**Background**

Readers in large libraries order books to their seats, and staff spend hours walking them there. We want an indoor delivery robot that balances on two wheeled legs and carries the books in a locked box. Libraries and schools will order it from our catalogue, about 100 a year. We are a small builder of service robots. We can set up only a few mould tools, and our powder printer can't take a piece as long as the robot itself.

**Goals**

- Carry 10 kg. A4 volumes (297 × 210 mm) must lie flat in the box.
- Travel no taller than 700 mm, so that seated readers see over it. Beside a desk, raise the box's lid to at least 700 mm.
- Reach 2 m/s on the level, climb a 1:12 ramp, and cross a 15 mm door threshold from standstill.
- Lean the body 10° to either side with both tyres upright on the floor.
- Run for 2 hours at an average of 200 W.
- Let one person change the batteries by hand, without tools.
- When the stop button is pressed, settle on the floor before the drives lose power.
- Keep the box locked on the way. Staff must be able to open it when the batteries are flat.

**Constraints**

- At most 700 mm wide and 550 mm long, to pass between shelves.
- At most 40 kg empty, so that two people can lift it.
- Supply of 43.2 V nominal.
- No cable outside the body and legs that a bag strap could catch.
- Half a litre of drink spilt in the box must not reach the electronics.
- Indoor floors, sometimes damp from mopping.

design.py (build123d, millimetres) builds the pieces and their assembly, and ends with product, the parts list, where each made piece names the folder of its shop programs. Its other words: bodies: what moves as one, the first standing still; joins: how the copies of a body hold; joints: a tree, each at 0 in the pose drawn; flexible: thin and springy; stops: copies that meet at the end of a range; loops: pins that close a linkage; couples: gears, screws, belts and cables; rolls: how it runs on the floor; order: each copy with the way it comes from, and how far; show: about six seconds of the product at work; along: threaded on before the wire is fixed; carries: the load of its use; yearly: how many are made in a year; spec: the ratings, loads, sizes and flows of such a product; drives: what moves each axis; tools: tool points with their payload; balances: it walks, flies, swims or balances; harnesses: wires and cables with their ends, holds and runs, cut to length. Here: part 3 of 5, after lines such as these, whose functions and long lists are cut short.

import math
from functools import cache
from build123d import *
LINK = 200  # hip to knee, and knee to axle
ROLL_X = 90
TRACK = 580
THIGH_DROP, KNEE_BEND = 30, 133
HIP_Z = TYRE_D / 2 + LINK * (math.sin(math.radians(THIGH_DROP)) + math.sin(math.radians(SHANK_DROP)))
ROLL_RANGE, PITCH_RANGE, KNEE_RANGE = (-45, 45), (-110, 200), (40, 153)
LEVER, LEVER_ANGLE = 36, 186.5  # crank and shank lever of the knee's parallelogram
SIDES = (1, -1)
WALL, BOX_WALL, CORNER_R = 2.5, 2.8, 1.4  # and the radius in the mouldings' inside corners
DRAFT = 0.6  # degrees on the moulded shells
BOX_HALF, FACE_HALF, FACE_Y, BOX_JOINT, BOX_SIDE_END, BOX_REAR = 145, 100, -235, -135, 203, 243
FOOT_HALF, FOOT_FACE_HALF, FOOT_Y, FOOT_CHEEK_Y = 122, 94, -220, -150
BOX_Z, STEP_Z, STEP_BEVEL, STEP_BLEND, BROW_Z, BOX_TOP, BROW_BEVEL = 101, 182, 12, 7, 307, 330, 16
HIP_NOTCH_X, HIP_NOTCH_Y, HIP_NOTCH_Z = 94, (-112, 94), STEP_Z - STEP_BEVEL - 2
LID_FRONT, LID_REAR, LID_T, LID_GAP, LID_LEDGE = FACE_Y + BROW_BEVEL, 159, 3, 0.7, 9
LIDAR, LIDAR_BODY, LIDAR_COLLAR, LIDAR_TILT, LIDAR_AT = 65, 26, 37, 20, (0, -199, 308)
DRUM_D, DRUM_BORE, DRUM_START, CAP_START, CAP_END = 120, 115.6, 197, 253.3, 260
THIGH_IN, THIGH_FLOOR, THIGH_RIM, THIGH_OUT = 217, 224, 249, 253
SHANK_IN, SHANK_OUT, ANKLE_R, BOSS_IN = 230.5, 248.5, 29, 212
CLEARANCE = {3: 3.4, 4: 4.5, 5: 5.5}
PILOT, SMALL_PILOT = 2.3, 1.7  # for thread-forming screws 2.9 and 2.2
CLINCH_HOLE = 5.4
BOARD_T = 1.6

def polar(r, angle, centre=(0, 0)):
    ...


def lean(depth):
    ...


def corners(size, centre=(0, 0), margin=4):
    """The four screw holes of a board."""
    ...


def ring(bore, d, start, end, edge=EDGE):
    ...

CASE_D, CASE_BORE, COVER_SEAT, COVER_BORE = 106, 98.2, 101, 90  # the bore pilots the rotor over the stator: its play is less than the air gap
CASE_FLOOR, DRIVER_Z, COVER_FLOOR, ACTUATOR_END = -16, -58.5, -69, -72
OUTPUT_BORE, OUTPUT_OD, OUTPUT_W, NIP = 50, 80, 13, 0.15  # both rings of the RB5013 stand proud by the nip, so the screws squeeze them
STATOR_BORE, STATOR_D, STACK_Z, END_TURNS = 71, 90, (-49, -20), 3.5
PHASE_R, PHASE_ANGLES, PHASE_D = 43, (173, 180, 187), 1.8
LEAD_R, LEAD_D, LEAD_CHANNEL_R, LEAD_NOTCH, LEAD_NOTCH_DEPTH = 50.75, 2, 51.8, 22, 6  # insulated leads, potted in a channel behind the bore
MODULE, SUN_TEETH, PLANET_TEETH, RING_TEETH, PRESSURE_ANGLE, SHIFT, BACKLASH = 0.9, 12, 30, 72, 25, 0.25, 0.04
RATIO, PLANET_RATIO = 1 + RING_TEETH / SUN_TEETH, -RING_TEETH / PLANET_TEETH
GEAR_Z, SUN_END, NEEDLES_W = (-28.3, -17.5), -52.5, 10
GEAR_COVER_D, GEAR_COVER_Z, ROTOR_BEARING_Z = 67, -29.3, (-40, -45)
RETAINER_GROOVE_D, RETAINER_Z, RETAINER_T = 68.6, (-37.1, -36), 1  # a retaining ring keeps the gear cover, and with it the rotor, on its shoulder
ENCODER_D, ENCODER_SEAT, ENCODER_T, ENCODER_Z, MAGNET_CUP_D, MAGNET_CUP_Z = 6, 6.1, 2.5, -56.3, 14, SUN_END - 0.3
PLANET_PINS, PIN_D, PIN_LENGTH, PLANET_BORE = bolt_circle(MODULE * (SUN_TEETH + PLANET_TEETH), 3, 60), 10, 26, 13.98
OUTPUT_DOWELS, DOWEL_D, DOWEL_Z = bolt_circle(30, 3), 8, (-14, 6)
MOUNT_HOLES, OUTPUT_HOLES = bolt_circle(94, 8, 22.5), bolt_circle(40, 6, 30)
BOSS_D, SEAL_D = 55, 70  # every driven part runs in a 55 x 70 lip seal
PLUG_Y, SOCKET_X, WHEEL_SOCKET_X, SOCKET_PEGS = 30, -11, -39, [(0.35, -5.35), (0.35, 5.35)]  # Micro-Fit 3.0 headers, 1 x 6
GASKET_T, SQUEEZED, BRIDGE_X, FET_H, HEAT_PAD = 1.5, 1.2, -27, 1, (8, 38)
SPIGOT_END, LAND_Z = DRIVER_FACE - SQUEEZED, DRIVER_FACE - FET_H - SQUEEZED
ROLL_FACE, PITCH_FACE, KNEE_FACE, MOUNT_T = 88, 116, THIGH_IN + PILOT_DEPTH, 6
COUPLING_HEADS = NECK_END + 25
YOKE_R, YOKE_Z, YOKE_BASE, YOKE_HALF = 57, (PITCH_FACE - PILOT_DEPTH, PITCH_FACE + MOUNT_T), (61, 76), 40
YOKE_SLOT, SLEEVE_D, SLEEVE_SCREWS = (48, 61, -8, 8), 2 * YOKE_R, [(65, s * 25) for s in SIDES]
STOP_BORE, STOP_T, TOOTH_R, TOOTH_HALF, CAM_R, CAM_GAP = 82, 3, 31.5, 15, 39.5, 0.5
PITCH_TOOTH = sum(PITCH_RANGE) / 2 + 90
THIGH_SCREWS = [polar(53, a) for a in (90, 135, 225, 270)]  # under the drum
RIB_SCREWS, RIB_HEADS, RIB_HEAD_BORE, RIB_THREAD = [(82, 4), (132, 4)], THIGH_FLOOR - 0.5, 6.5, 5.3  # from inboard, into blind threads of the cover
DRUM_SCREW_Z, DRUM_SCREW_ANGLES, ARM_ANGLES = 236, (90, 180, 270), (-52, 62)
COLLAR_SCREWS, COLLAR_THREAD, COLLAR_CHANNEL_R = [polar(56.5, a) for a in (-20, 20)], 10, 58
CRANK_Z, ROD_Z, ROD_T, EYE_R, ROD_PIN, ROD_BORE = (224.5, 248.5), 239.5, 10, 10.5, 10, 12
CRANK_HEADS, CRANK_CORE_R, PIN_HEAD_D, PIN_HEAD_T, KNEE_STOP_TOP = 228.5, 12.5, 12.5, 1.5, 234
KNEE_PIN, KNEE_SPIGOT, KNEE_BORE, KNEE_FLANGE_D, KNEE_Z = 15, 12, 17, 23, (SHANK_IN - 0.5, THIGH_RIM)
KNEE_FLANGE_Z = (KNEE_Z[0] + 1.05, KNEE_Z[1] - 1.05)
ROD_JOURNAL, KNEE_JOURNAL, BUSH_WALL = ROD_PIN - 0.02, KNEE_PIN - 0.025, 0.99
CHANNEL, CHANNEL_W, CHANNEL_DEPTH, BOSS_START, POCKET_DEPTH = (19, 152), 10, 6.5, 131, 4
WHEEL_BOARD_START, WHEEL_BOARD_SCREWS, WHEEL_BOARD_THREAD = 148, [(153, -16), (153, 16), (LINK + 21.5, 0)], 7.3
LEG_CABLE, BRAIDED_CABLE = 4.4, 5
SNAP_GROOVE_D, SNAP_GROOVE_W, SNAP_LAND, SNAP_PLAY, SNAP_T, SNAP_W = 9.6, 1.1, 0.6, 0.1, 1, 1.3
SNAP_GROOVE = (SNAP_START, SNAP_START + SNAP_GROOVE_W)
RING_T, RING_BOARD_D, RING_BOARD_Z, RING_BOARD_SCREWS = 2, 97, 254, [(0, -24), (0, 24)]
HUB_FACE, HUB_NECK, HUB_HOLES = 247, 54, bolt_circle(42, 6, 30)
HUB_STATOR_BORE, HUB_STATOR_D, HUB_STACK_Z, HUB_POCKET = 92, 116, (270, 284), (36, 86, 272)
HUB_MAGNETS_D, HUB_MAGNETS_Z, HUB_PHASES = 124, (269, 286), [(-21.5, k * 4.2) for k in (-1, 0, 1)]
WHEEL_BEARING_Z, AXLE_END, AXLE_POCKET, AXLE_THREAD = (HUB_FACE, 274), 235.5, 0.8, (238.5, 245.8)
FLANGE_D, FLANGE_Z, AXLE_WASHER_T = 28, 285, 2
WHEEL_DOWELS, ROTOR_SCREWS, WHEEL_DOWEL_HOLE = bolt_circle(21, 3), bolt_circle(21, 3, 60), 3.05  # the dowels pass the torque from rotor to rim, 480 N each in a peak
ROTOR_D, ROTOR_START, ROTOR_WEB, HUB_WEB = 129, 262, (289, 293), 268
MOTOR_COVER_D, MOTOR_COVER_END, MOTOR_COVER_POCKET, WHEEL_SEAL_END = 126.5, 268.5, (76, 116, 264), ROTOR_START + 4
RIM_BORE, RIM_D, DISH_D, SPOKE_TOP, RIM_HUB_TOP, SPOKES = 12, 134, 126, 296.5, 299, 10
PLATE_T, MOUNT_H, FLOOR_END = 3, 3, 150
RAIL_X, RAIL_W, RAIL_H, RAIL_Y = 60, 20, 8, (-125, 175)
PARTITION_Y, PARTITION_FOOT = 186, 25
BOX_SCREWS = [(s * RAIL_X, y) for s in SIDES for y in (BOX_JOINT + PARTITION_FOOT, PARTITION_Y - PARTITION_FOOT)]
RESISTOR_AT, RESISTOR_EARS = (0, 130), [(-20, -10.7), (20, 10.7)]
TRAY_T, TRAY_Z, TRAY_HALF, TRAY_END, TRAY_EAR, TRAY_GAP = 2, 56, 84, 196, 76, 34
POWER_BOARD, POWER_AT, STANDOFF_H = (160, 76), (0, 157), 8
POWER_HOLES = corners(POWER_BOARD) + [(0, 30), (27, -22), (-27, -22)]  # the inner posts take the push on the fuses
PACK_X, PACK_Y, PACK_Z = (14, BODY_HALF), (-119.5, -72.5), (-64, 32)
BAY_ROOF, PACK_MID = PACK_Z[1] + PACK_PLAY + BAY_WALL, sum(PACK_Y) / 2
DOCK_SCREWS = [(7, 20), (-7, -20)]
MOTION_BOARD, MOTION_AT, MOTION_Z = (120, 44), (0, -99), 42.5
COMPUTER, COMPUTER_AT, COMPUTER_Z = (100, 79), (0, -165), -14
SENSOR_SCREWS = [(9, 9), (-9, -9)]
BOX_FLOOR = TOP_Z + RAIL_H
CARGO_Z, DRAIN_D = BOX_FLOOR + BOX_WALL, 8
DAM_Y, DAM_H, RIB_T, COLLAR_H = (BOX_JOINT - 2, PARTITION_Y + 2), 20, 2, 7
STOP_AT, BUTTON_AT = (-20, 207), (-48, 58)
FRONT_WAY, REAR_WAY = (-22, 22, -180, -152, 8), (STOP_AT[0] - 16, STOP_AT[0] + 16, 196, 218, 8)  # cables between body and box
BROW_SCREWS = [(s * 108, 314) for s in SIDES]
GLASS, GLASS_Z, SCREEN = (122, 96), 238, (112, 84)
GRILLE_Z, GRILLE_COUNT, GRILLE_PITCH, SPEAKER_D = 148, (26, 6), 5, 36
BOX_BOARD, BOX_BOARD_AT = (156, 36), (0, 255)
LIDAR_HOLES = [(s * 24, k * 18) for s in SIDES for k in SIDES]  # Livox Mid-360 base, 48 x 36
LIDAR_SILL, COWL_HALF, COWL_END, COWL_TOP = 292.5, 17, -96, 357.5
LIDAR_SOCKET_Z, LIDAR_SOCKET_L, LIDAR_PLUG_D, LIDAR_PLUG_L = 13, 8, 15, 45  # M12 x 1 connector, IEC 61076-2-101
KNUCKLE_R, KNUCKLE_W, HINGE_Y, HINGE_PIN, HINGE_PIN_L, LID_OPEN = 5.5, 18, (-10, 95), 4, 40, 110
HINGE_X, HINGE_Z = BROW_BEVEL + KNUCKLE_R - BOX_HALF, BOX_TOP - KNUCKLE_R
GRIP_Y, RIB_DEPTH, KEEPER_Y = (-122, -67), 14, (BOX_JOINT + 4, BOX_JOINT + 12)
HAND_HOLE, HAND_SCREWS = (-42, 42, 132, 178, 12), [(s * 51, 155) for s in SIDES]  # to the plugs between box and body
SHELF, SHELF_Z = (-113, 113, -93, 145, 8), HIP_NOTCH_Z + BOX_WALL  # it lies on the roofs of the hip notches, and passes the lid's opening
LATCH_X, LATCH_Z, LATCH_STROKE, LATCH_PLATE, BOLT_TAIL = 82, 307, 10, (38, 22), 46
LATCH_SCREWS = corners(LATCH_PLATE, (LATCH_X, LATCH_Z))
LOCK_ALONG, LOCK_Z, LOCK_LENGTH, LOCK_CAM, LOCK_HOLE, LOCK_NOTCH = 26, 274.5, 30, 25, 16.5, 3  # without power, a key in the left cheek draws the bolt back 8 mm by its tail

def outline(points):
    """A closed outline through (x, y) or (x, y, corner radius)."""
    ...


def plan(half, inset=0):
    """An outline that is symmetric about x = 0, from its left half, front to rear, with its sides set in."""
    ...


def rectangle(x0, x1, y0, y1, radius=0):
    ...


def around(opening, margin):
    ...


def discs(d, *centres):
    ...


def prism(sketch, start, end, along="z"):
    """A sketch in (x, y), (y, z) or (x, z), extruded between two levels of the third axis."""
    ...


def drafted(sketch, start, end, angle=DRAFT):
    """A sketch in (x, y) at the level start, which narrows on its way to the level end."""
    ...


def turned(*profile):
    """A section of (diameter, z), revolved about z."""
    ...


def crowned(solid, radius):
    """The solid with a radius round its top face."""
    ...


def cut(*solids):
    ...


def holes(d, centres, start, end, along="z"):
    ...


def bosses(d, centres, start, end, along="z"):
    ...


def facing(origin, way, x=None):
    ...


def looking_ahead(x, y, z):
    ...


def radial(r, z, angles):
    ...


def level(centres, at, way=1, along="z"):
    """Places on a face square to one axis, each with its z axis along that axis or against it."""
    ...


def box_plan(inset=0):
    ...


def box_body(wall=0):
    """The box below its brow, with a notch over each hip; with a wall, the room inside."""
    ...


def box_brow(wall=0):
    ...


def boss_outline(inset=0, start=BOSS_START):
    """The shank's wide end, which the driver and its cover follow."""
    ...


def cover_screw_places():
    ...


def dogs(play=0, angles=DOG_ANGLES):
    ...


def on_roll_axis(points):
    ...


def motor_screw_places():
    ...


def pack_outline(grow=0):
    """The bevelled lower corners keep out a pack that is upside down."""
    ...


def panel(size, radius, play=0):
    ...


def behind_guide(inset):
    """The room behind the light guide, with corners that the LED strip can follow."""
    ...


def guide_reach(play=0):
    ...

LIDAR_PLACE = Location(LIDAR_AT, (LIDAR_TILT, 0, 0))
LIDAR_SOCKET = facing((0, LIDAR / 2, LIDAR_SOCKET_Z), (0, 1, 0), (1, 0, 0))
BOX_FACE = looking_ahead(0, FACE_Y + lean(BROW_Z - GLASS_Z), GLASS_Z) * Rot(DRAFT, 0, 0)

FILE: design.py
BOX_MOUTH = looking_ahead(0, FOOT_Y + lean(STEP_Z - STEP_BEVEL - GRILLE_Z), GRILLE_Z) * Rot(DRAFT, 0, 0)
BOX_CHEEK = Vector(BOX_HALF - FACE_HALF, BOX_JOINT - 5 - FACE_Y).normalized()
LOCK_PLACE = facing((FACE_HALF, FACE_Y, BROW_Z), (BOX_CHEEK.Y, -BOX_CHEEK.X, 0), BOX_CHEEK) * Rot(DRAFT, 0, 0) * Pos(LOCK_ALONG, LOCK_Z - BROW_Z)


def lid_outline(inset=0):
    return box_plan(BROW_BEVEL + inset) & rectangle(-BOX_HALF, BOX_HALF, FACE_Y, LID_REAR - inset)


def along_hinge(sketch, start, end):
    return prism(Pos(HINGE_X, HINGE_Z) * sketch, start, end, "y")


def hinge_trough():
    """The room in which the lid's edge turns; its outer flank is the open lid's stop. It runs out at the cheek."""
    touch = polar(KNUCKLE_R, 90 + LID_OPEN)
    front, rear, deep = BOX_JOINT - 20, LID_REAR + LID_GAP, HINGE_Z - KNUCKLE_R - 2
    side = outline([(front, BOX_TOP - LID_T), (BOX_JOINT - 6, deep), (rear, deep), (rear, BOX_TOP + 10), (front, BOX_TOP + 10)])
    return along_hinge(discs(2 * KNUCKLE_R + 1.2) + outline([(0, 0), touch, polar(12, LID_OPEN, touch), (0, 12)]), front, rear) & prism(side, -BOX_HALF, 0, "x")


def box_moulding():
    (front, rear), skirt = HIP_NOTCH_Y, BOX_WALL + lean(STEP_Z - STEP_BEVEL - BOX_FLOOR) - 0.5
    with BuildPart(mode=Mode.PRIVATE) as tub:
        add(box_body())
        cut(box_body(BOX_WALL))
        under = plan([(FOOT_FACE_HALF, FOOT_Y, 8), (FOOT_HALF, FOOT_CHEEK_Y, 14), (FOOT_HALF, front, 2), (HIP_NOTCH_X, front, 9), (HIP_NOTCH_X, rear, 9), (FOOT_HALF, rear, 2),
                      (FOOT_HALF, BOX_SIDE_END, 14), (FOOT_FACE_HALF, BOX_REAR - 15, 8)], skirt - 0.2)
        cut(crowned(drafted(under, BOX_Z - 1, BOX_FLOOR, 1.5), CORNER_R))  # a skirt hides the rails
        holes(CLEARANCE[5], BOX_SCREWS, BOX_FLOOR, CARGO_Z)
        add([drafted(Pos(0, y) * panel((2 * FOOT_HALF, RIB_T), 0), CARGO_Z, CARGO_Z + DAM_H) & box_body(1.5) for y in DAM_Y])
        for opening in (FRONT_WAY, REAR_WAY):
            add(drafted(around(opening, RIB_T), CARGO_Z, CARGO_Z + COLLAR_H))
            cut(drafted(rectangle(*opening), CARGO_Z + COLLAR_H, CARGO_Z), prism(around(opening, -lean(COLLAR_H)), BOX_FLOOR, CARGO_Z))
        cut(prism(rectangle(-LIDAR / 2 - 3.8, LIDAR / 2 + 3.8, LIDAR_SILL - 0.3, BOX_TOP), FACE_Y - 1, FACE_Y + 5, "y"))
        cut(BOX_FACE * prism(panel(GLASS, 5, 0.3), -1, 1), prism(Pos(0, GLASS_Z) * panel(SCREEN, 2), FACE_Y, FACE_Y + 6, "y"))
        mesh = prism(panel((2.6, 2.6), 0), FOOT_Y - 1, FOOT_Y + 5, "y")
        cut(*(Pos(p.position.X, 0, GRILLE_Z + p.position.Y) * mesh for p in GridLocations(GRILLE_PITCH, GRILLE_PITCH, *GRILLE_COUNT)))
    return tub.part


def make_box_tub():
    with BuildPart() as tub:
        add(box_moulding())
        holes(DRAIN_D, [(0, 0)], BOX_FLOOR, CARGO_Z)  # the sprue is drilled out and leaves a drain
        cut(LOCK_PLACE * prism(discs(LOCK_HOLE) + discs(LOCK_NOTCH, (LOCK_HOLE / 2, 0)), -BOX_WALL - 1, 1))  # the notch keeps the lock from turning
    return tub.part


@cache
def brow_shell():
    """The bevelled top of the box, cut down to the lid's seat, with a lip that sits inside the tub."""
    with BuildPart(mode=Mode.PRIVATE) as shell:
        add(box_brow())
        cut(box_brow(WALL), prism(rectangle(-BOX_HALF, BOX_HALF, FACE_Y, LID_REAR + LID_GAP), BOX_TOP - LID_T, BOX_TOP))
        add(prism(box_plan(BOX_WALL + 0.4) - box_plan(BOX_WALL + 2.4), BROW_Z - 5, BROW_Z + 3.5))
    return shell.part


def brow_lugs(start, end, d):
    for x, z in BROW_SCREWS:
        add(prism(rectangle(x - math.copysign(4.5, x), x + math.copysign(30, x), z - 4.5, z + 4.5, 4), start, end, "y") & box_brow(1))
    holes(d, BROW_SCREWS, start, end, "y")


def make_lid_frame():
    with BuildPart() as frame:
        add(brow_shell())
        split(bisect_by=Plane.XZ.offset(-BOX_JOINT), keep=Keep.BOTTOM)
        cut(prism(lid_outline(LID_LEDGE), BOX_TOP - 7, BOX_TOP))
        beam = outline([(4 - BOX_HALF, BROW_Z - 5), (HINGE_X - 3, BROW_Z - 5), (HINGE_X + KNUCKLE_R, BROW_Z + 4), (HINGE_X + KNUCKLE_R, HINGE_Z - 7), (HINGE_X, HINGE_Z - 7), (HINGE_X, HINGE_Z + 1),
                        (HINGE_X - 7, HINGE_Z + 1), (4 - BOX_HALF, BROW_Z + 4)])
        add(prism(beam, BOX_JOINT + 12, PARTITION_Y - 4, "y"))  # beam under the hinges
        add(prism(rectangle(115, BOX_HALF, GRIP_Y[0] - WALL, GRIP_Y[1] + WALL), BROW_Z + 4.5, BOX_TOP - LID_T) & box_brow(1))
        cut(prism(rectangle(115 + WALL, BOX_HALF + 10, *GRIP_Y, 6), BROW_Z + 7, BOX_TOP))  # a finger gets under the lid here
        cut(hinge_trough())
        r = KNUCKLE_R
        for y in HINGE_Y:
            ends = y - KNUCKLE_W / 2, y + KNUCKLE_W / 2
            add(along_hinge(discs(2 * r) + rectangle(-r - 1, r, -r - 3, 0), *ends))
        holes(HINGE_PIN + 0.3, [(HINGE_X, HINGE_Z)], BOX_JOINT, BOX_REAR, "y")  # the pins are pushed in from the rear
        brow_lugs(BOX_JOINT + TRAY_T, BOX_JOINT + TRAY_T + 4, CLEARANCE[3])
        brow_lugs(PARTITION_Y, PARTITION_Y + 12, PILOT)
        holes(28, [STOP_AT], BOX_TOP - 7, BOX_TOP - 3)
        holes(16.4, [STOP_AT], BOX_TOP - 7, BOX_TOP)
    return frame.part


def make_lidar_brow():
    with BuildPart() as brow:
        add(brow_shell())
        split(bisect_by=Plane.XZ.offset(-BOX_JOINT), keep=Keep.TOP)
        add(prism(rectangle(-BOX_HALF, HINGE_X + 9, BOX_JOINT - 22, BOX_JOINT), HINGE_Z - 9, BOX_TOP - LID_T) & box_brow(1))  # closes the hinge's trough
        brow_lugs(BOX_JOINT - 12, BOX_JOINT, PILOT)
        side = outline([(FACE_Y, LIDAR_SILL), (-150, LIDAR_SILL), (-150, BOX_TOP - LID_T - 0.5), (FACE_Y + BROW_BEVEL, BOX_TOP - LID_T - 0.5), (FACE_Y + 1, BROW_Z), (FACE_Y, BROW_Z)])
        add(LIDAR_PLACE * prism(rectangle(-LIDAR / 2 - 3.5, LIDAR / 2 + 3.5, -50, LIDAR / 2 + 3.5), -3, LIDAR_BODY + 6) & prism(side, -50, 50, "x"))  # lidar's seat
        cowl = lambda wall: outline([(-180 - wall, BOX_TOP - LID_T - 5 * wall), (BOX_JOINT - wall, BOX_TOP - LID_T - 5 * wall), (BOX_JOINT - wall, BOX_TOP - 2 + wall), (COWL_END - wall, BOX_TOP - 2 + wall),
                                     (COWL_END - 4 - wall, COWL_TOP - wall, 5), (-132 - wall, COWL_TOP - wall, 20), (-180 - wall, 341 - 1.7 * wall)])
        hood = prism(cowl(0), -COWL_HALF, COWL_HALF, "x")  # over the lidar's plug
        add(hood.fillet(3, [e for e in hood.edges() if abs(e.center().X) > 1 and e.center().Z > BOX_TOP + 8]))
        cut(prism(cowl(2), 2 - COWL_HALF, COWL_HALF - 2, "x"))
        cut(LIDAR_PLACE * prism(rectangle(-LIDAR / 2 - 1, LIDAR / 2 + 1, -50, LIDAR / 2 + 1), 0, 50))
        cut(LIDAR_PLACE * prism(rectangle(2 - COWL_HALF, COWL_HALF - 2, 24, 40), -4, 1))  # the plug's lead goes down here
        cut(LIDAR_PLACE * prism(discs(CLEARANCE[3], *LIDAR_HOLES), -4, 1))
        cut(hinge_trough())
    return brow.part


def partition_outline(bottom, play=1.5):
    foot, half = FOOT_HALF - BOX_WALL - play, BOX_HALF - BOX_WALL - play - 0.5
    return plan([(HIP_NOTCH_X - 6, bottom), (HIP_NOTCH_X - 6, CARGO_Z + 7), (foot, CARGO_Z + 7), (foot, STEP_Z - STEP_BEVEL + 3), (half, STEP_Z + 3), (half, BROW_Z - 9), (half - 2, BROW_Z - 6), (half - 2, BROW_Z + 3), (half - 30, BOX_TOP - 6.5)])


def partition_holes():
    screws = discs(CLEARANCE[3], *BROW_SCREWS, *LATCH_SCREWS) + discs(4.2, *corners(BOX_BOARD, BOX_BOARD_AT)) + discs(CLINCH_HOLE, *HAND_SCREWS)
    return screws + discs(8.6, (LATCH_X, LATCH_Z)) + rectangle(*HAND_HOLE)


def make_box_partition():
    """End wall of the cargo room; it ties the brow down to the rails."""
    t, toe = TRAY_T, PARTITION_FOOT + 10
    with BuildPart() as partition:
        add(prism(outline([(0, CARGO_Z, 2 * t), (toe, CARGO_Z), (toe, CARGO_Z + t), (t, CARGO_Z + t, t), (t, BOX_TOP), (0, BOX_TOP)]), -BOX_HALF, BOX_HALF, "x"))
        add(prism(partition_outline(BOX_Z) - partition_holes(), -1, toe + 1, "y"), mode=Mode.INTERSECT)
        holes(CLEARANCE[5], [(s * RAIL_X, PARTITION_FOOT) for s in SIDES], CARGO_Z, CARGO_Z + t)
    return partition.part


def make_hand_cover():
    with BuildPart() as cover:
        add(prism(Pos(0, HAND_SCREWS[0][1]) * panel((118, 60), 8), 0, TRAY_T))
        holes(CLEARANCE[4], HAND_SCREWS, 0, TRAY_T)
    return cover.part


def make_box_shelf():
    """Carries the books across the hip notches, and lets a spill through to the floor."""
    with BuildPart() as shelf:
        add(prism(rectangle(*SHELF), 0, TRAY_T))
        holes(20, [(34 * i, 26 + 34 * k) for i in range(-2, 3) for k in range(-3, 4)], 0, TRAY_T)
    return shelf.part


def make_lid():
    under = BOX_TOP - LID_T
    with BuildPart() as lid:
        notch = plan([(LIDAR / 2 + 4, LID_FRONT - 5), (LIDAR / 2 + 4, -165, 3), (COWL_HALF + 4, -165, 3), (COWL_HALF + 4, COWL_END + 1, 3)])
        add(prism(lid_outline() - notch, under, BOX_TOP))
        cut(along_hinge(rectangle(-10, 0, 0, 10) - discs(2 * KNUCKLE_R), LID_FRONT, LID_REAR))
        add(prism(rectangle(-104, 104, -92, 138, 12) - [rectangle(s * 1.25, s * 101.5, -89.5, 135.5, 9.5) for s in SIDES], under - RIB_DEPTH, under))  # ribs
        add(prism(rectangle(LATCH_X - 11, 104, KEEPER_Y[1] - WALL, -78) - rectangle(LATCH_X - 11 + WALL, 101.5, KEEPER_Y[1], -78) - rectangle(0, 101.5, -89.5, 0), under - RIB_DEPTH, under))  # they run on to the keeper
        add(prism(outline([(HINGE_X + 8, under), (HINGE_X + 13, under - 10), (-98, under - 10), (-93, under)]), -120, 136, "y"))  # beam along the hinges
        front, back = KEEPER_Y
        add(prism(outline([(front, under + 2), (front, LATCH_Z - 8), (back - 1.2, LATCH_Z - 29), (back, LATCH_Z - 29), (back, under + 2)]), LATCH_X - 11, LATCH_X + 11, "x"))  # keeper with an 18 degree lead-in
        cut(prism(Pos(LATCH_X, LATCH_Z) * panel((12, 9.6), 4), front, back, "y"))
        for y in HINGE_Y:
            ends = y - HINGE_PIN_L / 2, y + HINGE_PIN_L / 2
            add(along_hinge(discs(2 * KNUCKLE_R) + rectangle(0, 14, -KNUCKLE_R, KNUCKLE_R), *ends))
            add(prism(outline([(HINGE_X + 8, under), (HINGE_X + 13, under - 10), (-98, under - 15), (-70, under - 15), (103, under - 5), (103, under)]), y - 5, y + 5, "y"))  # arm from the knuckles
            cut(along_hinge(rectangle(-10, KNUCKLE_R + 0.6, -KNUCKLE_R - 1, 10), y - KNUCKLE_W / 2 - 0.5, y + KNUCKLE_W / 2 + 0.5))
            holes(HINGE_PIN + 0.1, [(HINGE_X, HINGE_Z)], *ends, "y")
    return lid.part


def make_display_glass():
    with BuildPart() as glass:
        add(prism(panel(GLASS, 5), 0, 1))
    return glass.part


# ---------------------------------------------------------------- Circuit boards
def make_joint_driver():
    with BuildPart() as board:
        tab = dogs(0.05)[0] & discs(CASE_D - 1)  # keys the encoder to the housing
        add(prism(discs(COVER_SEAT - 0.15) + tab - rectangle(-60, LEAD_D - LEAD_R, -20, 20), 0, BOARD_T))
        holes(2, [polar(PHASE_R, a) for a in PHASE_ANGLES], 0, BOARD_T)
        holes(3, [(SOCKET_X + x, s * PLUG_Y + y) for s in SIDES for x, y in SOCKET_PEGS], 0, BOARD_T)
    return board.part


def make_wheel_driver():
    with BuildPart() as board:
        add(prism(Pos(-LINK, 0) * boss_outline(2.5, WHEEL_BOARD_START), 0, BOARD_T))
        holes(3.2, [(x - LINK, y) for x, y in WHEEL_BOARD_SCREWS], 0, BOARD_T)
        holes(2, HUB_PHASES, 0, BOARD_T)
        holes(3, [(WHEEL_SOCKET_X - x, y) for x, y in SOCKET_PEGS], 0, BOARD_T)
    return board.part


def make_ring_board():
    with BuildPart() as board:
        add(prism(discs(RING_BOARD_D), 0, 1))
        holes(2.4, RING_BOARD_SCREWS, 0, 1)
    return board.part


def plain_board(size, screws=None):
    with BuildPart() as board:
        add(prism(panel(size, 3), 0, BOARD_T))
        holes(3.2, screws or corners(size), 0, BOARD_T)
    return board.part


def make_power_board():
    return plain_board(POWER_BOARD, POWER_HOLES)


def make_motion_board():
    return plain_board(MOTION_BOARD)


def make_box_board():
    return plain_board(BOX_BOARD)


# ---------------------------------------------------------------- Bought parts
def make_ring(bore, d, start, end, edge=0):
    """Bearing rings, laminations, magnet rings, washers and pins."""
    with BuildPart() as part:
        add(turned(*(ring(bore, d, start, end, edge) if edge else ((bore, start), (d, start), (d, end), (bore, end)))))
    return part.part


def make_screw(kind, d, length):
    tip = ((0, -length), (0.76 * d, -length), (d, 0.12 * d - length))
    with BuildPart() as screw:
        if kind == "cap":
            head, top = {2: 3.8, 3: 5.5, 4: 7, 5: 8.5}[d], d
            add(turned(*tip, (d, 0), (head, 0), (head, 0.9 * d), (0.9 * head, d), (0, d)))
        elif kind == "countersunk":
            top = 0
            add(turned(*tip, (d, -0.62 * d), (2.24 * d, 0), (0, 0)))
        elif kind == "button":
            top = 0.55 * d
            add(turned(*tip, (d, 0), (1.9 * d, 0), (1.9 * d, 0.08 * d), (1.55 * d, 0.33 * d), (0.8 * d, top), (0, top)))
        else:
            top = 0.8 * d
            add(turned((0, -length), (0.2 * d, -length), (d, 0.8 * d - length), (d, 0), (1.9 * d, 0), (1.9 * d, 0.48 * d), (1.25 * d, top), (0, top)))
        with BuildSketch(Plane.XY.offset(top)):
            RegularPolygon(0.31 * d, 6, major_radius=False)
        extrude(amount=-0.4 * d, mode=Mode.SUBTRACT)
    return screw.part


def make_nut(d, across, height):
    with BuildPart() as nut:
        with BuildSketch():
            RegularPolygon(across / 2, 6, major_radius=False)
            Circle(d / 2, mode=Mode.SUBTRACT)
        extrude(amount=height)
        add(turned((0, 0), (across, 0), (1.16 * across, 0.2 * height), (1.16 * across, 0.8 * height), (across, height), (0, height)), mode=Mode.INTERSECT)
    return nut.part


def end_turns(bore, d, stack):
    for start in (stack[0] - END_TURNS, stack[1]):
        add(turned(*ring(bore + 5, d - 2, start, start + END_TURNS, 1)))


def make_joint_windings():
    with BuildPart() as windings:
        end_turns(STATOR_BORE, STATOR_D, STACK_Z)
        add(turned(*ring(STATOR_BORE + 5.5, STATOR_D - 2.5, CASE_FLOOR - 2, CASE_FLOOR, 0.1)))  # a bed of heat-conducting epoxy on the housing's floor
        for a in PHASE_ANGLES:
            add(Rot(0, 0, a) * prism(rectangle(STATOR_D / 2 - 3, LEAD_R, -0.9, 0.9), CASE_FLOOR - 2.1, CASE_FLOOR - 0.3))
        bosses(LEAD_D, [polar(LEAD_R, a) for a in PHASE_ANGLES], CASE_FLOOR - 0.2, SPIGOT_END)
    return windings.part


def make_lead_end():
    """The end of a motor lead, bent over the driver's edge into its land. The thermistor's two fine leads lie between these"""
    with BuildPart() as lead:
        with BuildSketch(Plane.XY.offset(SPIGOT_END)):
            add(discs(PHASE_D, (LEAD_R, 0)))
        revolve(axis=Axis(((LEAD_R + PHASE_R) / 2, 0, SPIGOT_END), (0, 1, 0)), revolution_arc=180)
        bosses(PHASE_D, [(PHASE_R, 0)], SPIGOT_END, DRIVER_Z + 0.8)
    return lead.part


def make_retaining_ring():
    with BuildPart() as clip:
        add(prism(discs(RETAINER_GROOVE_D) - discs(RETAINER_GROOVE_D - 8) - rectangle(0, 40, -4, 4), -RETAINER_T, 0))
    return clip.part


def make_snap_ring():
    with BuildPart() as clip:
        add(prism(discs(SNAP_GROOVE_D + 2 * SNAP_W) - discs(SNAP_GROOVE_D) - rectangle(0, ROD_PIN, -1, 1), -SNAP_T, 0))
    return clip.part


def make_knee_bush():
    bore, d = KNEE_BORE - 2 * BUSH_WALL, KNEE_BORE + 0.04
    with BuildPart() as bush:
        add(turned((bore, -8), (d, -8), (d, 0), (KNEE_FLANGE_D, 0), (KNEE_FLANGE_D, 1), (bore, 1)))
    return bush.part


def make_hub_windings():
    top = HUB_STACK_Z[1]
    with BuildPart() as windings:
        end_turns(HUB_STATOR_BORE, HUB_STATOR_D, HUB_STACK_Z)
        for x, y in HUB_PHASES:
            add(prism(rectangle(-52, x + 1, y - 1, y + 1), top + 0.8, top + 2.6))
        bosses(PHASE_D, HUB_PHASES, top + 2, SHANK_IN - BOARD_T - 1)
    return windings.part


def make_lip_seal():
    with BuildPart() as seal:
        add(turned((SEAL_D, 0.5), (SEAL_D, 4.5), (BOSS_D + 3, 4.5), (BOSS_D, 2), (BOSS_D, 1.5), (BOSS_D + 2, 1.5), (BOSS_D + 5, 3.3), (SEAL_D - 3, 3.3), (SEAL_D - 3, 0.5)))
    return seal.part


def make_battery_pack():
    with BuildPart() as pack:
        add(prism(Pos(-PACK_MID, 0) * pack_outline(), *PACK_X, "x"))
        face, top, pad = PACK_X[1], PACK_Z[1], PACK_Z[1] - 14
        cut(prism(rectangle(96, face, -10, 10), top - 7, top), prism(rectangle(127, face, -10, 10), pad - 5.5, top))
        add(prism(outline([(95, top - 1.6), (130.4, top - 1.6), (130.4, pad - 1.6), (face, pad - 1.6), (face, pad), (132, pad), (132, top),
                           (128.8, top), (128.8, top + 1.2), (123, top), (95, top)]), -8, 8, "y"))  # latch arm, stepped down to a pad for the thumb
        cut(prism(rectangle(-17, 17, -32, -12, 4), face - 18, face, "x"), prism(rectangle(-17, 17, -32, -2, 4), face - 18, face - 3, "x"))  # two fingers hook in behind this lip
    return pack.part


def make_battery_dock():
    with BuildPart() as dock:
        add(prism(panel((24, 50), 3), 0, 2))
        add(prism(panel((20, 30), 2), 2, PACK_X[0] - 4))
        holes(3.2, DOCK_SCREWS, 0, 2)
    return dock.part


def make_computer():
    with BuildPart() as computer:
        add(plain_board(COMPUTER))
        add(prism(rectangle(-33, 33, -22, 22), BOARD_T, 24))
        cut(*(prism(rectangle(-34, 34, y - 1.5, y + 1.5), 11, 24) for y in range(-18, 19, 6)))
        add(prism(panel((42, 42), 4) - (discs(37) - discs(18)), 24, 32))
        for y in (-33, 33):
            add(prism(rectangle(-40, 40, y - 3, y + 3), BOARD_T, 6))  # rows of sockets
    return computer.part


def make_sensor(lens_d, reach):
    """A camera or ranger module that looks along +z."""
    with BuildPart() as sensor:
        add(prism(panel((24, 24), 2), -BOARD_T, 0))
        add(turned((0, 0), (lens_d, 0), (lens_d, reach), (0.75 * lens_d, reach), (0.6 * lens_d, reach - 1), (0, reach - 0.5)))
        add(prism(rectangle(-5, 5, -2.5, 2.5), -BOARD_T - 4, -BOARD_T))
        holes(2.4, SENSOR_SCREWS, -BOARD_T, 0)
    return sensor.part


def make_lidar_base():
    with BuildPart() as base:
        add(prism(panel((LIDAR, LIDAR), 4), 0, LIDAR_BODY))
        chamfer(base.faces().sort_by(Axis.Z)[-1].edges(), 1.5)
        cut(*(prism(rectangle(s * 26.5, s * 34, y - 1.5, y + 1.5), 6, LIDAR_BODY) for s in SIDES for y in range(-24, 25, 6)))
        cut(*(prism(rectangle(s * 14, s * 34, y - 1.5, y + 1.5), LIDAR_BODY - 3, LIDAR_BODY) for s in SIDES for y in range(-24, 25, 6)))
        add(turned((0, LIDAR_BODY - 3), (50, LIDAR_BODY - 3), (50, LIDAR_BODY + 8), (45, LIDAR_COLLAR), (0, LIDAR_COLLAR)))
        add(LIDAR_SOCKET * prism(discs(12), 0, LIDAR_SOCKET_L))
        holes(3, LIDAR_HOLES, 0, 6.5)
    return base.part


def make_lidar_dome():
    with BuildPart() as dome:
        add(turned((0, LIDAR_COLLAR), (42, LIDAR_COLLAR), (42, 60, 20), (0, 60)))
    return dome.part


def make_lidar_plug():
    with BuildPart() as plug:
        add(turned((12, 1), (LIDAR_PLUG_D, 1), (LIDAR_PLUG_D, 32), (9, LIDAR_PLUG_L), (0, LIDAR_PLUG_L), (0, LIDAR_SOCKET_L), (12, LIDAR_SOCKET_L)))
    return plug.part


def make_display():
    with BuildPart() as display:
        add(prism(panel((124, 84), 3), -BOARD_T, 0))
        add(prism(panel(SCREEN, 1, 2.5), 0, 6.5))
        add(prism(rectangle(-6, 6, -38, -32), -BOARD_T - 5, -BOARD_T))
    return display.part


def make_speaker():
    with BuildPart() as speaker:
        add(turned((0, 1.8), (14, 1.8), (SPEAKER_D - 4, 0), (SPEAKER_D, 0), (SPEAKER_D, 2.5), (18, 3.5), (18, 5.5), (0, 5.5)))
    return speaker.part


def make_fan():
    with BuildPart() as fan:
        add(prism(panel((40, 40), 3) - discs(37.4) + discs(21), 0, 10))
        with Locations((0, 0, 5)), PolarLocations(14.5, 7):
            Box(9.5, 8, 0.8, rotation=(40, 0, 0))
        holes(3.5, corners((40, 40)), 0, 10)
    return fan.part


def make_brake_resistor():
    with BuildPart() as resistor:
        add(prism(outline([(-7.9, 0), (7.9, 0), (7.9, 16, 4), (-7.9, 16, 4)]), -25, 25, "x"))
        for x, y in RESISTOR_EARS:
            add(prism(rectangle(x - 5, x + 5, 0, y + math.copysign(4, y)), 0, 2.5))
        bosses(2.5, [(0, 8)], -33, 33, "x")
        holes(3.2, RESISTOR_EARS, 0, 2.5)
    return resistor.part


def make_stop_button():
    with BuildPart() as button:
        add(turned((0, -28), (15.5, -28), (15.5, -10), (16, -10), (16, 0), (20, 0), (20, 7), (16, 7), (16, 12), (24, 12), (24, 27, 7), (0, 27)))
    return button.part


def make_power_button():
    with BuildPart() as button:
        add(turned((0, -20), (14, -20), (14, -11), (16, -11), (16, 0), (19, 0), (18, 1.8), (13, 1.8), (13, 1.2), (0, 1.2)))
    return button.part


def make_latch_body():
    with BuildPart() as latch:
        add(prism(rectangle(-11, 11, -43, 0), -9, 9))
        add(prism(panel(LATCH_PLATE, 2), -3, 0, "y"))
        holes(8.2, [(0, 0)], -24, 0, "y")
        holes(3.2, [(0, 0)], -43, 0, "y")
        holes(3, corners(LATCH_PLATE), -3, 0, "y")
    return latch.part


def make_latch_bolt():
    with BuildPart() as bolt:
        add(turned(*ring(0, 8, 0, 24)))
        cut(prism(outline([(-5, 16), (3, 24), (-5, 24)]), -5, 5, "x"))  # the closing lid pushes it back by this ramp
        add(turned((0, 0), (3, 0), (3, -BOLT_TAIL), (22, -BOLT_TAIL), (22, -BOLT_TAIL - 1.5), (0, -BOLT_TAIL - 1.5)))  # tail and disc for the lock's cam
    return bolt.part


def make_lock_barrel():
    with BuildPart() as barrel:
        add(turned((12.1, -LOCK_LENGTH + 0.2), (14.5, -LOCK_LENGTH + 0.2), (14.5, -14), (16, -14), (16, 0), (21, 0), (19, 1.8), (12.1, 1.8)))
        bosses(LOCK_NOTCH - 0.2, [(LOCK_HOLE / 2, 0)], -2.4, 0)
    return barrel.part


def make_lock_cam():
    with BuildPart() as cam:
        bosses(12, [(0, 0)], -LOCK_LENGTH, 1.8)
        add(prism(rectangle(0, LOCK_CAM, -5, 5) + discs(10, (LOCK_CAM, 0)) + discs(16), -LOCK_LENGTH - 2, -LOCK_LENGTH))
        cut(prism(panel((1.6, 7), 0), -12, 2))  # keyway
    return cam.part


def make_clinch_nut():
    with BuildPart() as nut:
        add(turned((4, -0.9), (CLINCH_HOLE, -0.9), (CLINCH_HOLE, 0), (7.9, 0), (7.9, 2), (4, 2)))
    return nut.part


def make_tie_mount():
    with BuildPart() as mount:
        add(prism(panel((12, 12), 1), 0, 0.8))
        add(prism(rectangle(-3.5, 3.5, 0.8, MOUNT_H) - rectangle(-1.7, 1.7, 0.8, 2.1), -2, 2, "y"))
    return mount.part


def make_cable_grommet():
    with BuildPart() as grommet:
        add(prism(panel((CHANNEL_W, CHANNEL_DEPTH), 0.5) - discs(LEG_CABLE) - rectangle(-0.2, 0.2, 0, CHANNEL_DEPTH), -4, 4, "x"))
    return grommet.part


def make_foot():
    with BuildPart() as foot:
        add(turned((4.4, 0), (20, 0), (18, 5.5), (9, 5.5), (9, 2.5), (4.4, 2.5)))
    return foot.part


def make_light_strip():
    with BuildPart() as strip:
        add(prism((behind_guide(0) - behind_guide(2)) & guide_reach(-0.5), -2.5, 2.5))
    return strip.part


def make_strip(length, width, thickness):
    with BuildPart() as strip:
        add(prism(panel((length, width), 0), 0, thickness))
    return strip.part


# ---------------------------------------------------------------- Where each copy sits, what holds it, and when it goes in
PLACES, TIES, BODIES, JOINS, JOINTS, COUPLES, LOOPS, DRIVES = {}, {}, {"body": []}, [], [], [], [], []
HIP = Pos(0, 0, HIP_Z)
FLIP = Rot(180, 0, 0)
HAND = {1: "left", -1: "right"}
LEG_DRIVE = {"rated": 38, "peak": 120, "speed": 1430, "brake": False}  # 5.75 and 18.1 N m through 7:1 at 95%; top speed at 48 V
# Machine screws in metal and the axle nuts get thread locker, and pressed bearing rings retaining compound; the joins name neither


def many(name, body, places):
    first = len(PLACES.setdefault(name, [])) + 1
    PLACES[name] += places
    names = [f"{name}-{first + k}" for k in range(len(places))]
    BODIES.setdefault(body, []).extend(names)
    return names


def one(name, body, place):
    return many(name, body, [place])[0]


def screws(name, body, frame, places):
    return many(name, body, [frame * place for place in places])


def spot(frame, *point):
    return [round(v, 3) for v in (frame * Pos(*(point or (0, 0, 0)))).position]


def way(frame, *direction):
    return [round(v, 5) for v in (frame * Pos(*direction)).position - frame.position]


def put(copies, frame, direction=1, travel=60):
    """A step of the order: from along the frame's z, or from a direction in that frame."""
    direction = (0, 0, direction) if isinstance(direction, int) else direction
    return {"put": [copies] if isinstance(copies, str) else list(copies), "from": way(frame, *direction), "travel": travel}


def driven(copies, travel=45):
    """Steps that drive screws, each along its own axis."""
    steps = {}
    for copy in copies:
        name, _, number = copy.rpartition("-")
        steps.setdefault(tuple(way(PLACES[name][int(number) - 1], 0, 0, 1)), []).append(copy)
    return [{"put": some, "from": list(axis), "travel": travel} for axis, some in steps.items()]


def group(name, *steps):
    return {"group": name, "steps": list(steps)}


def join(how, base, *copies):
    JOINS.extend([copy, base, how] for copy in copies)


def tie_mount(name, body, on, place, bundle=LEG_CABLE):
    """Sticks a mount on a copy, with the cable along the place's x. Gives its step."""
    mount = one("Tie mount", body, place)
    join("glue", on, mount)
    TIES[name] = {"tie": mount, "at": spot(place, 0, 0, MOUNT_H + bundle / 2 + 0.1), "along": way(place, 1, 0, 0)}
    return put(mount, place, 1, 8)


def hinge(name, on, moves, at, axis, limits=None, **more):
    JOINTS.append({"name": name, "type": "hinge", "on": on, "moves": moves, "at": at, "axis": axis, **({"range": list(limits)} if limits else {}), **more})


def bearing(name, place, outer, inner):
    """Both rings; outer and inner are each (body, the copy that seats the ring)."""
    rings = [one(f"{name} {ring_name} ring", body, place) for ring_name, (body, _) in (("outer", outer), ("inner", inner))]
    for copy, (_, holder) in zip(rings, (outer, inner)):
        if holder:
            join("press", holder, copy)
    return rings

def actuator(joint, frame, case, output, axis, turn=0):
    """One leg actuator without its rear cover, its output turned by that angle. Gives its steps, and its copies by piece."""
    rotor, out, spun = f"{joint} rotor", frame * Rot(0, 0, turn), frame * Rot(0, 0, RATIO * turn)
    c = {name: one(name, case, frame) for name in ("Actuator housing", "Ring gear", "Joint stator", "Joint windings", "Gear cover", "Lip seal")}
    c["Joint driver"] = one("Joint driver", case, frame * Pos(0, 0, DRIVER_Z) * FLIP)
    c.update({name: one(name, rotor, spun) for name in ("Rotor bell", "Joint magnet ring", "Sun gear", "Magnet cup")})
    magnet = one("Encoder magnet", rotor, spun * Pos(0, 0, ENCODER_Z))
    carrier = one("Planet carrier", output, out)
    pins = many("Planet pin", output, [out * Pos(*p, GEAR_Z[0]) for p in PLANET_PINS])
    main = bearing("Output bearing", frame * Pos(0, 0, -OUTPUT_W), (case, c["Actuator housing"]), (output, carrier))
    small = [bearing("Rotor bearing", frame * Pos(0, 0, z), (case, None), (rotor, c["Rotor bell"])) for z in ROTOR_BEARING_Z]
    dowels = many("Output dowel", output, [out * Pos(*p, DOWEL_Z[0]) for p in OUTPUT_DOWELS])
    leads = many("Motor lead end", case, [frame * Rot(0, 0, a) for a in PHASE_ANGLES])
    join("glue", c["Gear cover"], *(outer for outer, _ in small))  # the rotor brings its bearings along and slides in, turning until the sun meshes
    join("glue", c["Actuator housing"], c["Ring gear"], c["Joint windings"])
    join("glue", c["Ring gear"], c["Joint stator"], c["Gear cover"])
    join("glue", c["Rotor bell"], c["Joint magnet ring"], c["Sun gear"], c["Magnet cup"])
    join("glue", c["Magnet cup"], magnet)
    join("solder", c["Joint driver"], *leads)
    join("press", carrier, *pins, *dowels)
    hinge(rotor, case, rotor, spot(frame, 0, 0, ROTOR_BEARING_Z[0]), axis)
    steps = [{"put": [c["Actuator housing"]]}, put(c["Ring gear"], frame), put([c["Joint stator"], c["Joint windings"]], frame, -1),
             group(f"{joint} output", {"put": [carrier]}, put(pins, frame, -1, 40), put(dowels, frame, 1, 25), put(main, frame, 1, 25)), put(f"@{joint} output", frame, 1, 40)]
    for k, p in enumerate(PLANET_PINS, 1):
        body, place = f"{joint} planet {k}", out * Pos(*p) * Rot(0, 0, 180 / PLANET_TEETH + PLANET_RATIO * turn)
        planet, needles = one("Planet gear", body, place), one("Planet needle cup", body, place * Pos(0, 0, (sum(GEAR_Z) - NEEDLES_W) / 2))
        join("press", planet, needles)
        hinge(body, output, body, spot(place, 0, 0, sum(GEAR_Z) / 2), axis)
        COUPLES.append({"follows": body, "drive": joint, "ratio": PLANET_RATIO, "between": [planet, c["Ring gear"]], "planet": True})
        steps += [group(body, {"put": [planet]}, put(needles, frame, -1, 15)), put(f"@{body}", frame, -1)]
    COUPLES.append({"follows": rotor, "drive": joint, "ratio": RATIO, "between": [c["Sun gear"], planet], "planet": True})
    DRIVES.append({"joint": joint, "by": [c["Joint windings"], c["Joint magnet ring"]], **LEG_DRIVE})
    steps += [put(c["Gear cover"], frame, -1), put(one("Retaining ring", case, frame * Pos(0, 0, RETAINER_Z[1])), frame, -1),
              group(rotor, {"put": [c["Rotor bell"]]}, put(c["Sun gear"], frame, 1, 25), *(put(rings, frame, 1, 35) for rings in reversed(small)), put(c["Joint magnet ring"], frame, 1, 40),
                    put(c["Magnet cup"], frame, -1, 10), put(magnet, frame, -1, 10)),
              put(f"@{rotor}", frame, -1), put(c["Joint driver"], frame, -1, 30), put(leads, frame, -1, 20)]
    return steps, c


def lined(cover, body, frame):
    """Steps that stick the gasket and the heat pad into a rear cover."""
    soft = [one("Board gasket", body, frame * Pos(0, 0, SPIGOT_END)), one("Heat pad", body, frame * Pos(BRIDGE_X, 0, LAND_Z))]
    join("glue", cover, *soft)
    return [{"put": [cover]}, put(soft, frame, 1, 15)]


def closed_actuator(joint, frame, case, output, axis, turn=0):
    steps, c = actuator(joint, frame, case, output, axis, turn)
    c["Actuator cover"] = one("Actuator cover", case, frame)
    return group(f"{joint} actuator", *steps, group(f"{joint} cover", *lined(c["Actuator cover"], case, frame)), put(f"@{joint} cover", frame, -1, 20),
                 *driven(screws("Button screw M4x8", case, frame, cover_screw_places()), 15)), c


def stop_ring(body, frame, tooth=0):
    """Steps that screw an actuator to its plate through the stop ring."""
    return [put(one("Stop ring", body, frame * Pos(0, 0, MOUNT_T) * Rot(0, 0, tooth)), frame, 1, 20), *driven(screws("Countersunk M4x20", body, frame, level(MOUNT_HOLES, MOUNT_T + STOP_T)))]


def roll_frame(s):
    return HIP * facing((s * ROLL_X, ROLL_FACE, 0), (0, -1, 0), (-s, 0, 0))


def hip_frame(s):
    return HIP * facing((0, 0, 0), (s, 0, 0), (0, 1, 0))


def thigh_frame(s):
    return hip_frame(s) * Rot(0, 0, -s * THIGH_DROP)


def shank_frame(s):
    return thigh_frame(s) * Pos(LINK, 0) * Rot(0, 0, -s * KNEE_BEND)


def lower_leg(s):
    """Shank, hub motor and wheel."""
    hand, frame = HAND[s], shank_frame(s)
    body, wheel, ankle = f"{hand} shank", f"{hand} wheel", frame * Pos(LINK, 0)
    shank = one(f"{hand.title()} shank", body, frame)
    hub, stator, windings, outer = (one(name, body, ankle) for name in ("Stator hub", "Hub stator", "Hub windings", "Outer spacer"))
    rim, rotor, cover, magnets, axle, inner = (one(name, wheel, ankle) for name in ("Wheel rim", "Hub rotor", "Motor cover", "Hub magnet ring", "Axle", "Inner spacer"))
    dowels, washer = screws("Wheel dowel", wheel, ankle, level(WHEEL_DOWELS, FLANGE_Z)), one("Wheel washer", wheel, ankle * Pos(0, 0, RIM_HUB_TOP))
    seal = one("Lip seal", wheel, ankle * Pos(0, 0, WHEEL_SEAL_END + 0.5) * FLIP)
    tyre, shim, nut, magnet = (one(name, wheel, ankle * Pos(0, 0, z)) for name, z in (("Tyre", TRACK / 2), ("Axle washer", HUB_FACE - AXLE_WASHER_T), ("Axle nut", HUB_FACE - AXLE_WASHER_T - 5), ("Encoder magnet", AXLE_END - ENCODER_T)))
    near, far = (bearing("Bearing 6001", ankle * Pos(0, 0, z), (body, hub), (wheel, None)) for z in WHEEL_BEARING_Z)
    bushes = many("Knee bush", body, [frame * Pos(0, 0, KNEE_FLANGE_Z[0]) * FLIP, frame * Pos(0, 0, KNEE_FLANGE_Z[1])])
    board = one("Wheel driver", body, ankle * Pos(0, 0, SHANK_IN) * FLIP)
    join("glue", hub, stator)
    join("glue", rotor, magnets)
    join("press", cover, seal)
    join("overmould", rim, tyre)
    join("press", shank, *bushes)
    join("glue", axle, magnet)
    join("press", axle, *dowels)
    join("solder", board, windings)
    hinge(wheel, body, wheel, spot(ankle, 0, 0, ROTOR_START), [1, 0, 0])
    DRIVES.append({"joint": wheel, "by": [windings, magnets], "rated": 5, "peak": 15, "speed": 1920, "brake": False})
    return [{"put": [shank]}, put(bushes[0], frame, -1, 15), put(bushes[1], frame, 1, 15),
            group(f"{hand} hub motor", {"put": [hub]}, put(far, frame, -1), put([outer, inner], frame, -1), put(near, frame, -1), put([stator, windings], frame, 1, 70),
                  group(f"{hand} hub rotor", {"put": [axle]}, put(dowels, frame, 1, 15), put(rotor, frame, 1, 40), *driven(screws("Countersunk M3x8", wheel, ankle, level(ROTOR_SCREWS, ROTOR_WEB[1]))), put(magnets, frame, -1)),
                  put(f"@{hand} hub rotor", frame), group(f"{hand} motor cover", {"put": [cover]}, put(seal, frame, -1, 15)), put(f"@{hand} motor cover", frame, -1, 40),
                  *driven(screws("Countersunk M3x8", wheel, ankle, motor_screw_places()), 15),
                  put(shim, frame, -1, 30), put(nut, frame, -1, 30), put(magnet, frame, -1, 20)),
            put(f"@{hand} hub motor", frame, 1, 40), *driven(screws("Cap screw M4x16", body, ankle, level(HUB_HOLES, HUB_FACE - 8, -1))),
            put(board, frame, -1, 20), group(wheel, {"put": [rim]}, put(tyre, frame)), put(f"@{wheel}", frame),
            put(washer, frame, 1, 15), *driven(screws("Button screw M6x12", wheel, ankle, level([(0, 0)], RIM_HUB_TOP + 1.6)))]


def hip(s):
    """Roll actuator, carrier and pitch actuator, built onto the rear bulkhead."""
    hand, frame, thigh_at = HAND[s], hip_frame(s), thigh_frame(s)
    body, thigh = f"{hand} hip", f"{hand} thigh"
    hinge(f"{hand} hip roll", "body", body, spot(HIP, s * ROLL_X, 0, 0), [0, -s, 0], ROLL_RANGE)
    hinge(f"{hand} hip pitch", body, thigh, spot(frame, 0, 0, PITCH_FACE), [1, 0, 0], [a - 90 + THIGH_DROP for a in PITCH_RANGE])
    roll, r = closed_actuator(f"{hand} hip roll", roll_frame(s), "body", body, [0, -s, 0])
    pitch, p = closed_actuator(f"{hand} hip pitch", frame * Pos(0, 0, PITCH_FACE), body, thigh, [1, 0, 0], -s * THIGH_DROP)
    carrier, coupling = one("Hip carrier", body, frame), one("Hip coupling", thigh, thigh_at * Pos(0, 0, KNEE_FACE))
    join("press", "Rear bulkhead-1", r["Lip seal"])
    join("press", carrier, p["Lip seal"])
    return [roll, put(f"@{hand} hip roll actuator", roll_frame(s), -1, 40), *stop_ring("body", roll_frame(s)),
            put(r["Lip seal"], roll_frame(s), 1, 20), put(carrier, roll_frame(s), 1, 30), *driven(screws("Cap screw M5x40", body, frame, level(on_roll_axis(OUTPUT_HOLES), YOKE_BASE[0], -1, "x"))),
            pitch, {"put": [f"@{hand} hip pitch actuator"], "path": [[-s * 9, 0, 0], [0, -130, 0]]}, *stop_ring(body, frame * Pos(0, 0, PITCH_FACE), s * PITCH_TOOTH),
            tie_mount(f"{hand} hip", body, p["Actuator cover"], frame * facing((36, 0, PITCH_FACE + ACTUATOR_END), (0, 0, -1), (0, s, 0))),
            put(p["Lip seal"], frame, 1, 20), put(one("Hip sleeve", body, frame), frame, 1, 20), *driven(screws("Button screw M3x8", body, frame, level(SLEEVE_SCREWS, YOKE_Z[1] + 3))),
            group(f"{hand} coupling", *lined(coupling, thigh, thigh_at * Pos(0, 0, KNEE_FACE))),
            put(f"@{hand} coupling", frame, 1, 30), *driven(screws("Cap screw M5x40", thigh, thigh_at, level(OUTPUT_HOLES, KNEE_FACE + COUPLING_HEADS)))]


def leg(s):
    """Thigh with knee actuator, linkage and lower leg; it slides onto the hip coupling."""
    hand, frame, lever = HAND[s], thigh_frame(s), s * (LEVER_ANGLE - KNEE_BEND)
    body, crank_at, knee_at, bend = f"{hand} thigh", frame * Rot(0, 0, lever), frame * Pos(LINK, 0), [-1, 0, 0]
    limits = [a - KNEE_BEND for a in KNEE_RANGE]
    hinge(f"{hand} knee", body, f"{hand} crank", spot(frame, 0, 0, KNEE_FACE), bend, limits)
    hinge(f"{hand} knee pivot", body, f"{hand} shank", spot(knee_at, 0, 0, ROD_Z), bend)
    hinge(f"{hand} rod", f"{hand} crank", f"{hand} rod", spot(crank_at, LEVER, 0, ROD_Z), bend)
    rod_at = frame * Pos(*polar(LEVER, lever), ROD_Z)
    LOOPS.append({"between": [f"{hand} rod", f"{hand} shank"], "at": spot(rod_at, LINK, 0, 0), "axis": bend})
    steps, k = actuator(f"{hand} knee", frame * Pos(0, 0, KNEE_FACE), body, f"{hand} crank", bend, lever)
    thigh, cover, drum, collar = (one(f"{hand.title()} {name}", body, frame) for name in ("thigh", "thigh cover", "hip drum", "hip collar"))
    crank, crank_pin = one("Crank", f"{hand} crank", crank_at), one("Crank pin", f"{hand} crank", crank_at * Pos(LEVER, 0))
    rod = one("Knee rod", f"{hand} rod", rod_at * Rot(90 - 90 * s, 0, 0))
    liners = many("Rod bush", f"{hand} rod", [rod_at * Pos(x, 0, -ROD_T / 2) for x in (0, LINK)])
    pin_at = rod_at * Pos(LINK, 0, SHANK_OUT - ROD_Z) * FLIP
    rod_pin, snap_ring = one("Rod pin", f"{hand} shank", pin_at), one("Snap ring", f"{hand} shank", pin_at * Pos(0, 0, SNAP_GROOVE[1]))
    knee_pin, washer = one("Knee pin", body, knee_at), one("Knee washer", body, knee_at * Pos(0, 0, THIGH_IN - 1.6))
    lens, board = one("Light ring", body, frame * Pos(0, 0, CAP_END - RING_T)), one("Ring board", body, frame * Pos(0, 0, RING_BOARD_Z))
    join("press", thigh, k["Lip seal"])
    join("press", rod, *liners)
    join("press", crank, crank_pin)
    join("press", f"{hand.title()} shank-1", rod_pin)
    join("glue", drum, lens)
    inserts, bush = screws("Insert M2", body, frame, level(RING_BOARD_SCREWS, RING_BOARD_Z + 1, -1)), one("Cable bush", body, frame)
    join("press", drum, *inserts)  # melted in
    join("glue", thigh, bush)
    cuff = one("Hip cuff", body, frame)
    join("clamp", k["Actuator housing"], cuff)
    grommet = one("Cable grommet", f"{hand} shank", shank_frame(s) * Pos(68, 0, SHANK_IN + CHANNEL_DEPTH / 2))
    join("glue", f"{hand.title()} shank-1", grommet)
    return [group(f"{hand} leg", {"put": [thigh]}, group(f"{hand} knee actuator", *steps), put(f"@{hand} knee actuator", frame, -1, 30),
                  *driven(screws("Countersunk M4x16", body, frame, level(MOUNT_HOLES, THIGH_FLOOR))), put(k["Lip seal"], frame, 1, 40), put(bush, frame, 1, 40),
                  tie_mount(f"{hand} thigh", body, thigh, frame * Pos(118, s * 18, THIGH_FLOOR)),
                  group(f"{hand} linkage", *lower_leg(s), group(f"{hand} rod", {"put": [rod]}, put(liners, frame, 1, 15), put(crank, crank_at, (-1, 0, 0), 50), put(crank_pin, frame, -1, 35)),
                        put(f"@{hand} rod", frame, (0, s, 0), 60), put(rod_pin, frame, 1, 25), put(snap_ring, frame, -1, 10)),
                  put(f"@{hand} linkage", frame), *driven(screws("Cap screw M5x20", f"{hand} crank", crank_at, level(OUTPUT_HOLES, CRANK_HEADS))),
                  put(collar, frame, -1, 80), *driven(screws("Cap screw M3x16", body, frame, level(COLLAR_SCREWS, THIGH_FLOOR))),
                  put(grommet, frame, -1, 10), put(one("Shank cover", f"{hand} shank", shank_frame(s)), frame, -1, 25), *driven(screws("Cap screw M3x20", f"{hand} shank", shank_frame(s), level(WHEEL_BOARD_SCREWS, BOSS_IN + 5, -1))),
                  {"put": [cover], "path": [way(frame, 0, 0, 3), way(frame, 0, s * 130, 0)]}, put(knee_pin, frame), *driven(screws("Countersunk M3x10", body, frame, level([(x, s * y) for x, y in THIGH_SCREWS], THIGH_OUT))),
                  *driven(screws("Cap screw M3x30", body, frame, level([(x, s * y) for x, y in RIB_SCREWS], RIB_HEADS, -1))),
                  put(washer, frame, -1, 10), *driven(screws("Button screw M6x12", body, knee_at, level([(0, 0)], THIGH_IN - 1.6, -1))),
                  group(f"{hand} drum", {"put": [drum]}, put(lens, frame, 1, 10), put(inserts, frame, -1, 70), put(board, frame, -1, 70), *driven(screws("Cap screw M2x4", body, frame, level(RING_BOARD_SCREWS, RING_BOARD_Z, -1)), 70)),
                  put(f"@{hand} drum", frame, 1, 120), *driven(screws("Countersunk M3x8", body, frame, radial(DRUM_D / 2 - 0.1, DRUM_SCREW_Z, [s * a for a in DRUM_SCREW_ANGLES])), 15)),
            put(f"@{hand} leg", frame, 1, 40), *driven(screws("Button screw M4x8", body, frame * Pos(0, 0, KNEE_FACE), cover_screw_places()), 20), put(cuff, frame, (-1, 0, 0), 120)]


def fixed(name, place=Pos()):
    return one(name, "body", HIP * place)


def fixings(name, places, travel=30):
    return driven(screws(name, "body", HIP, places), travel)


AHEAD, BEHIND = (0, -1, 0), (0, 1, 0)
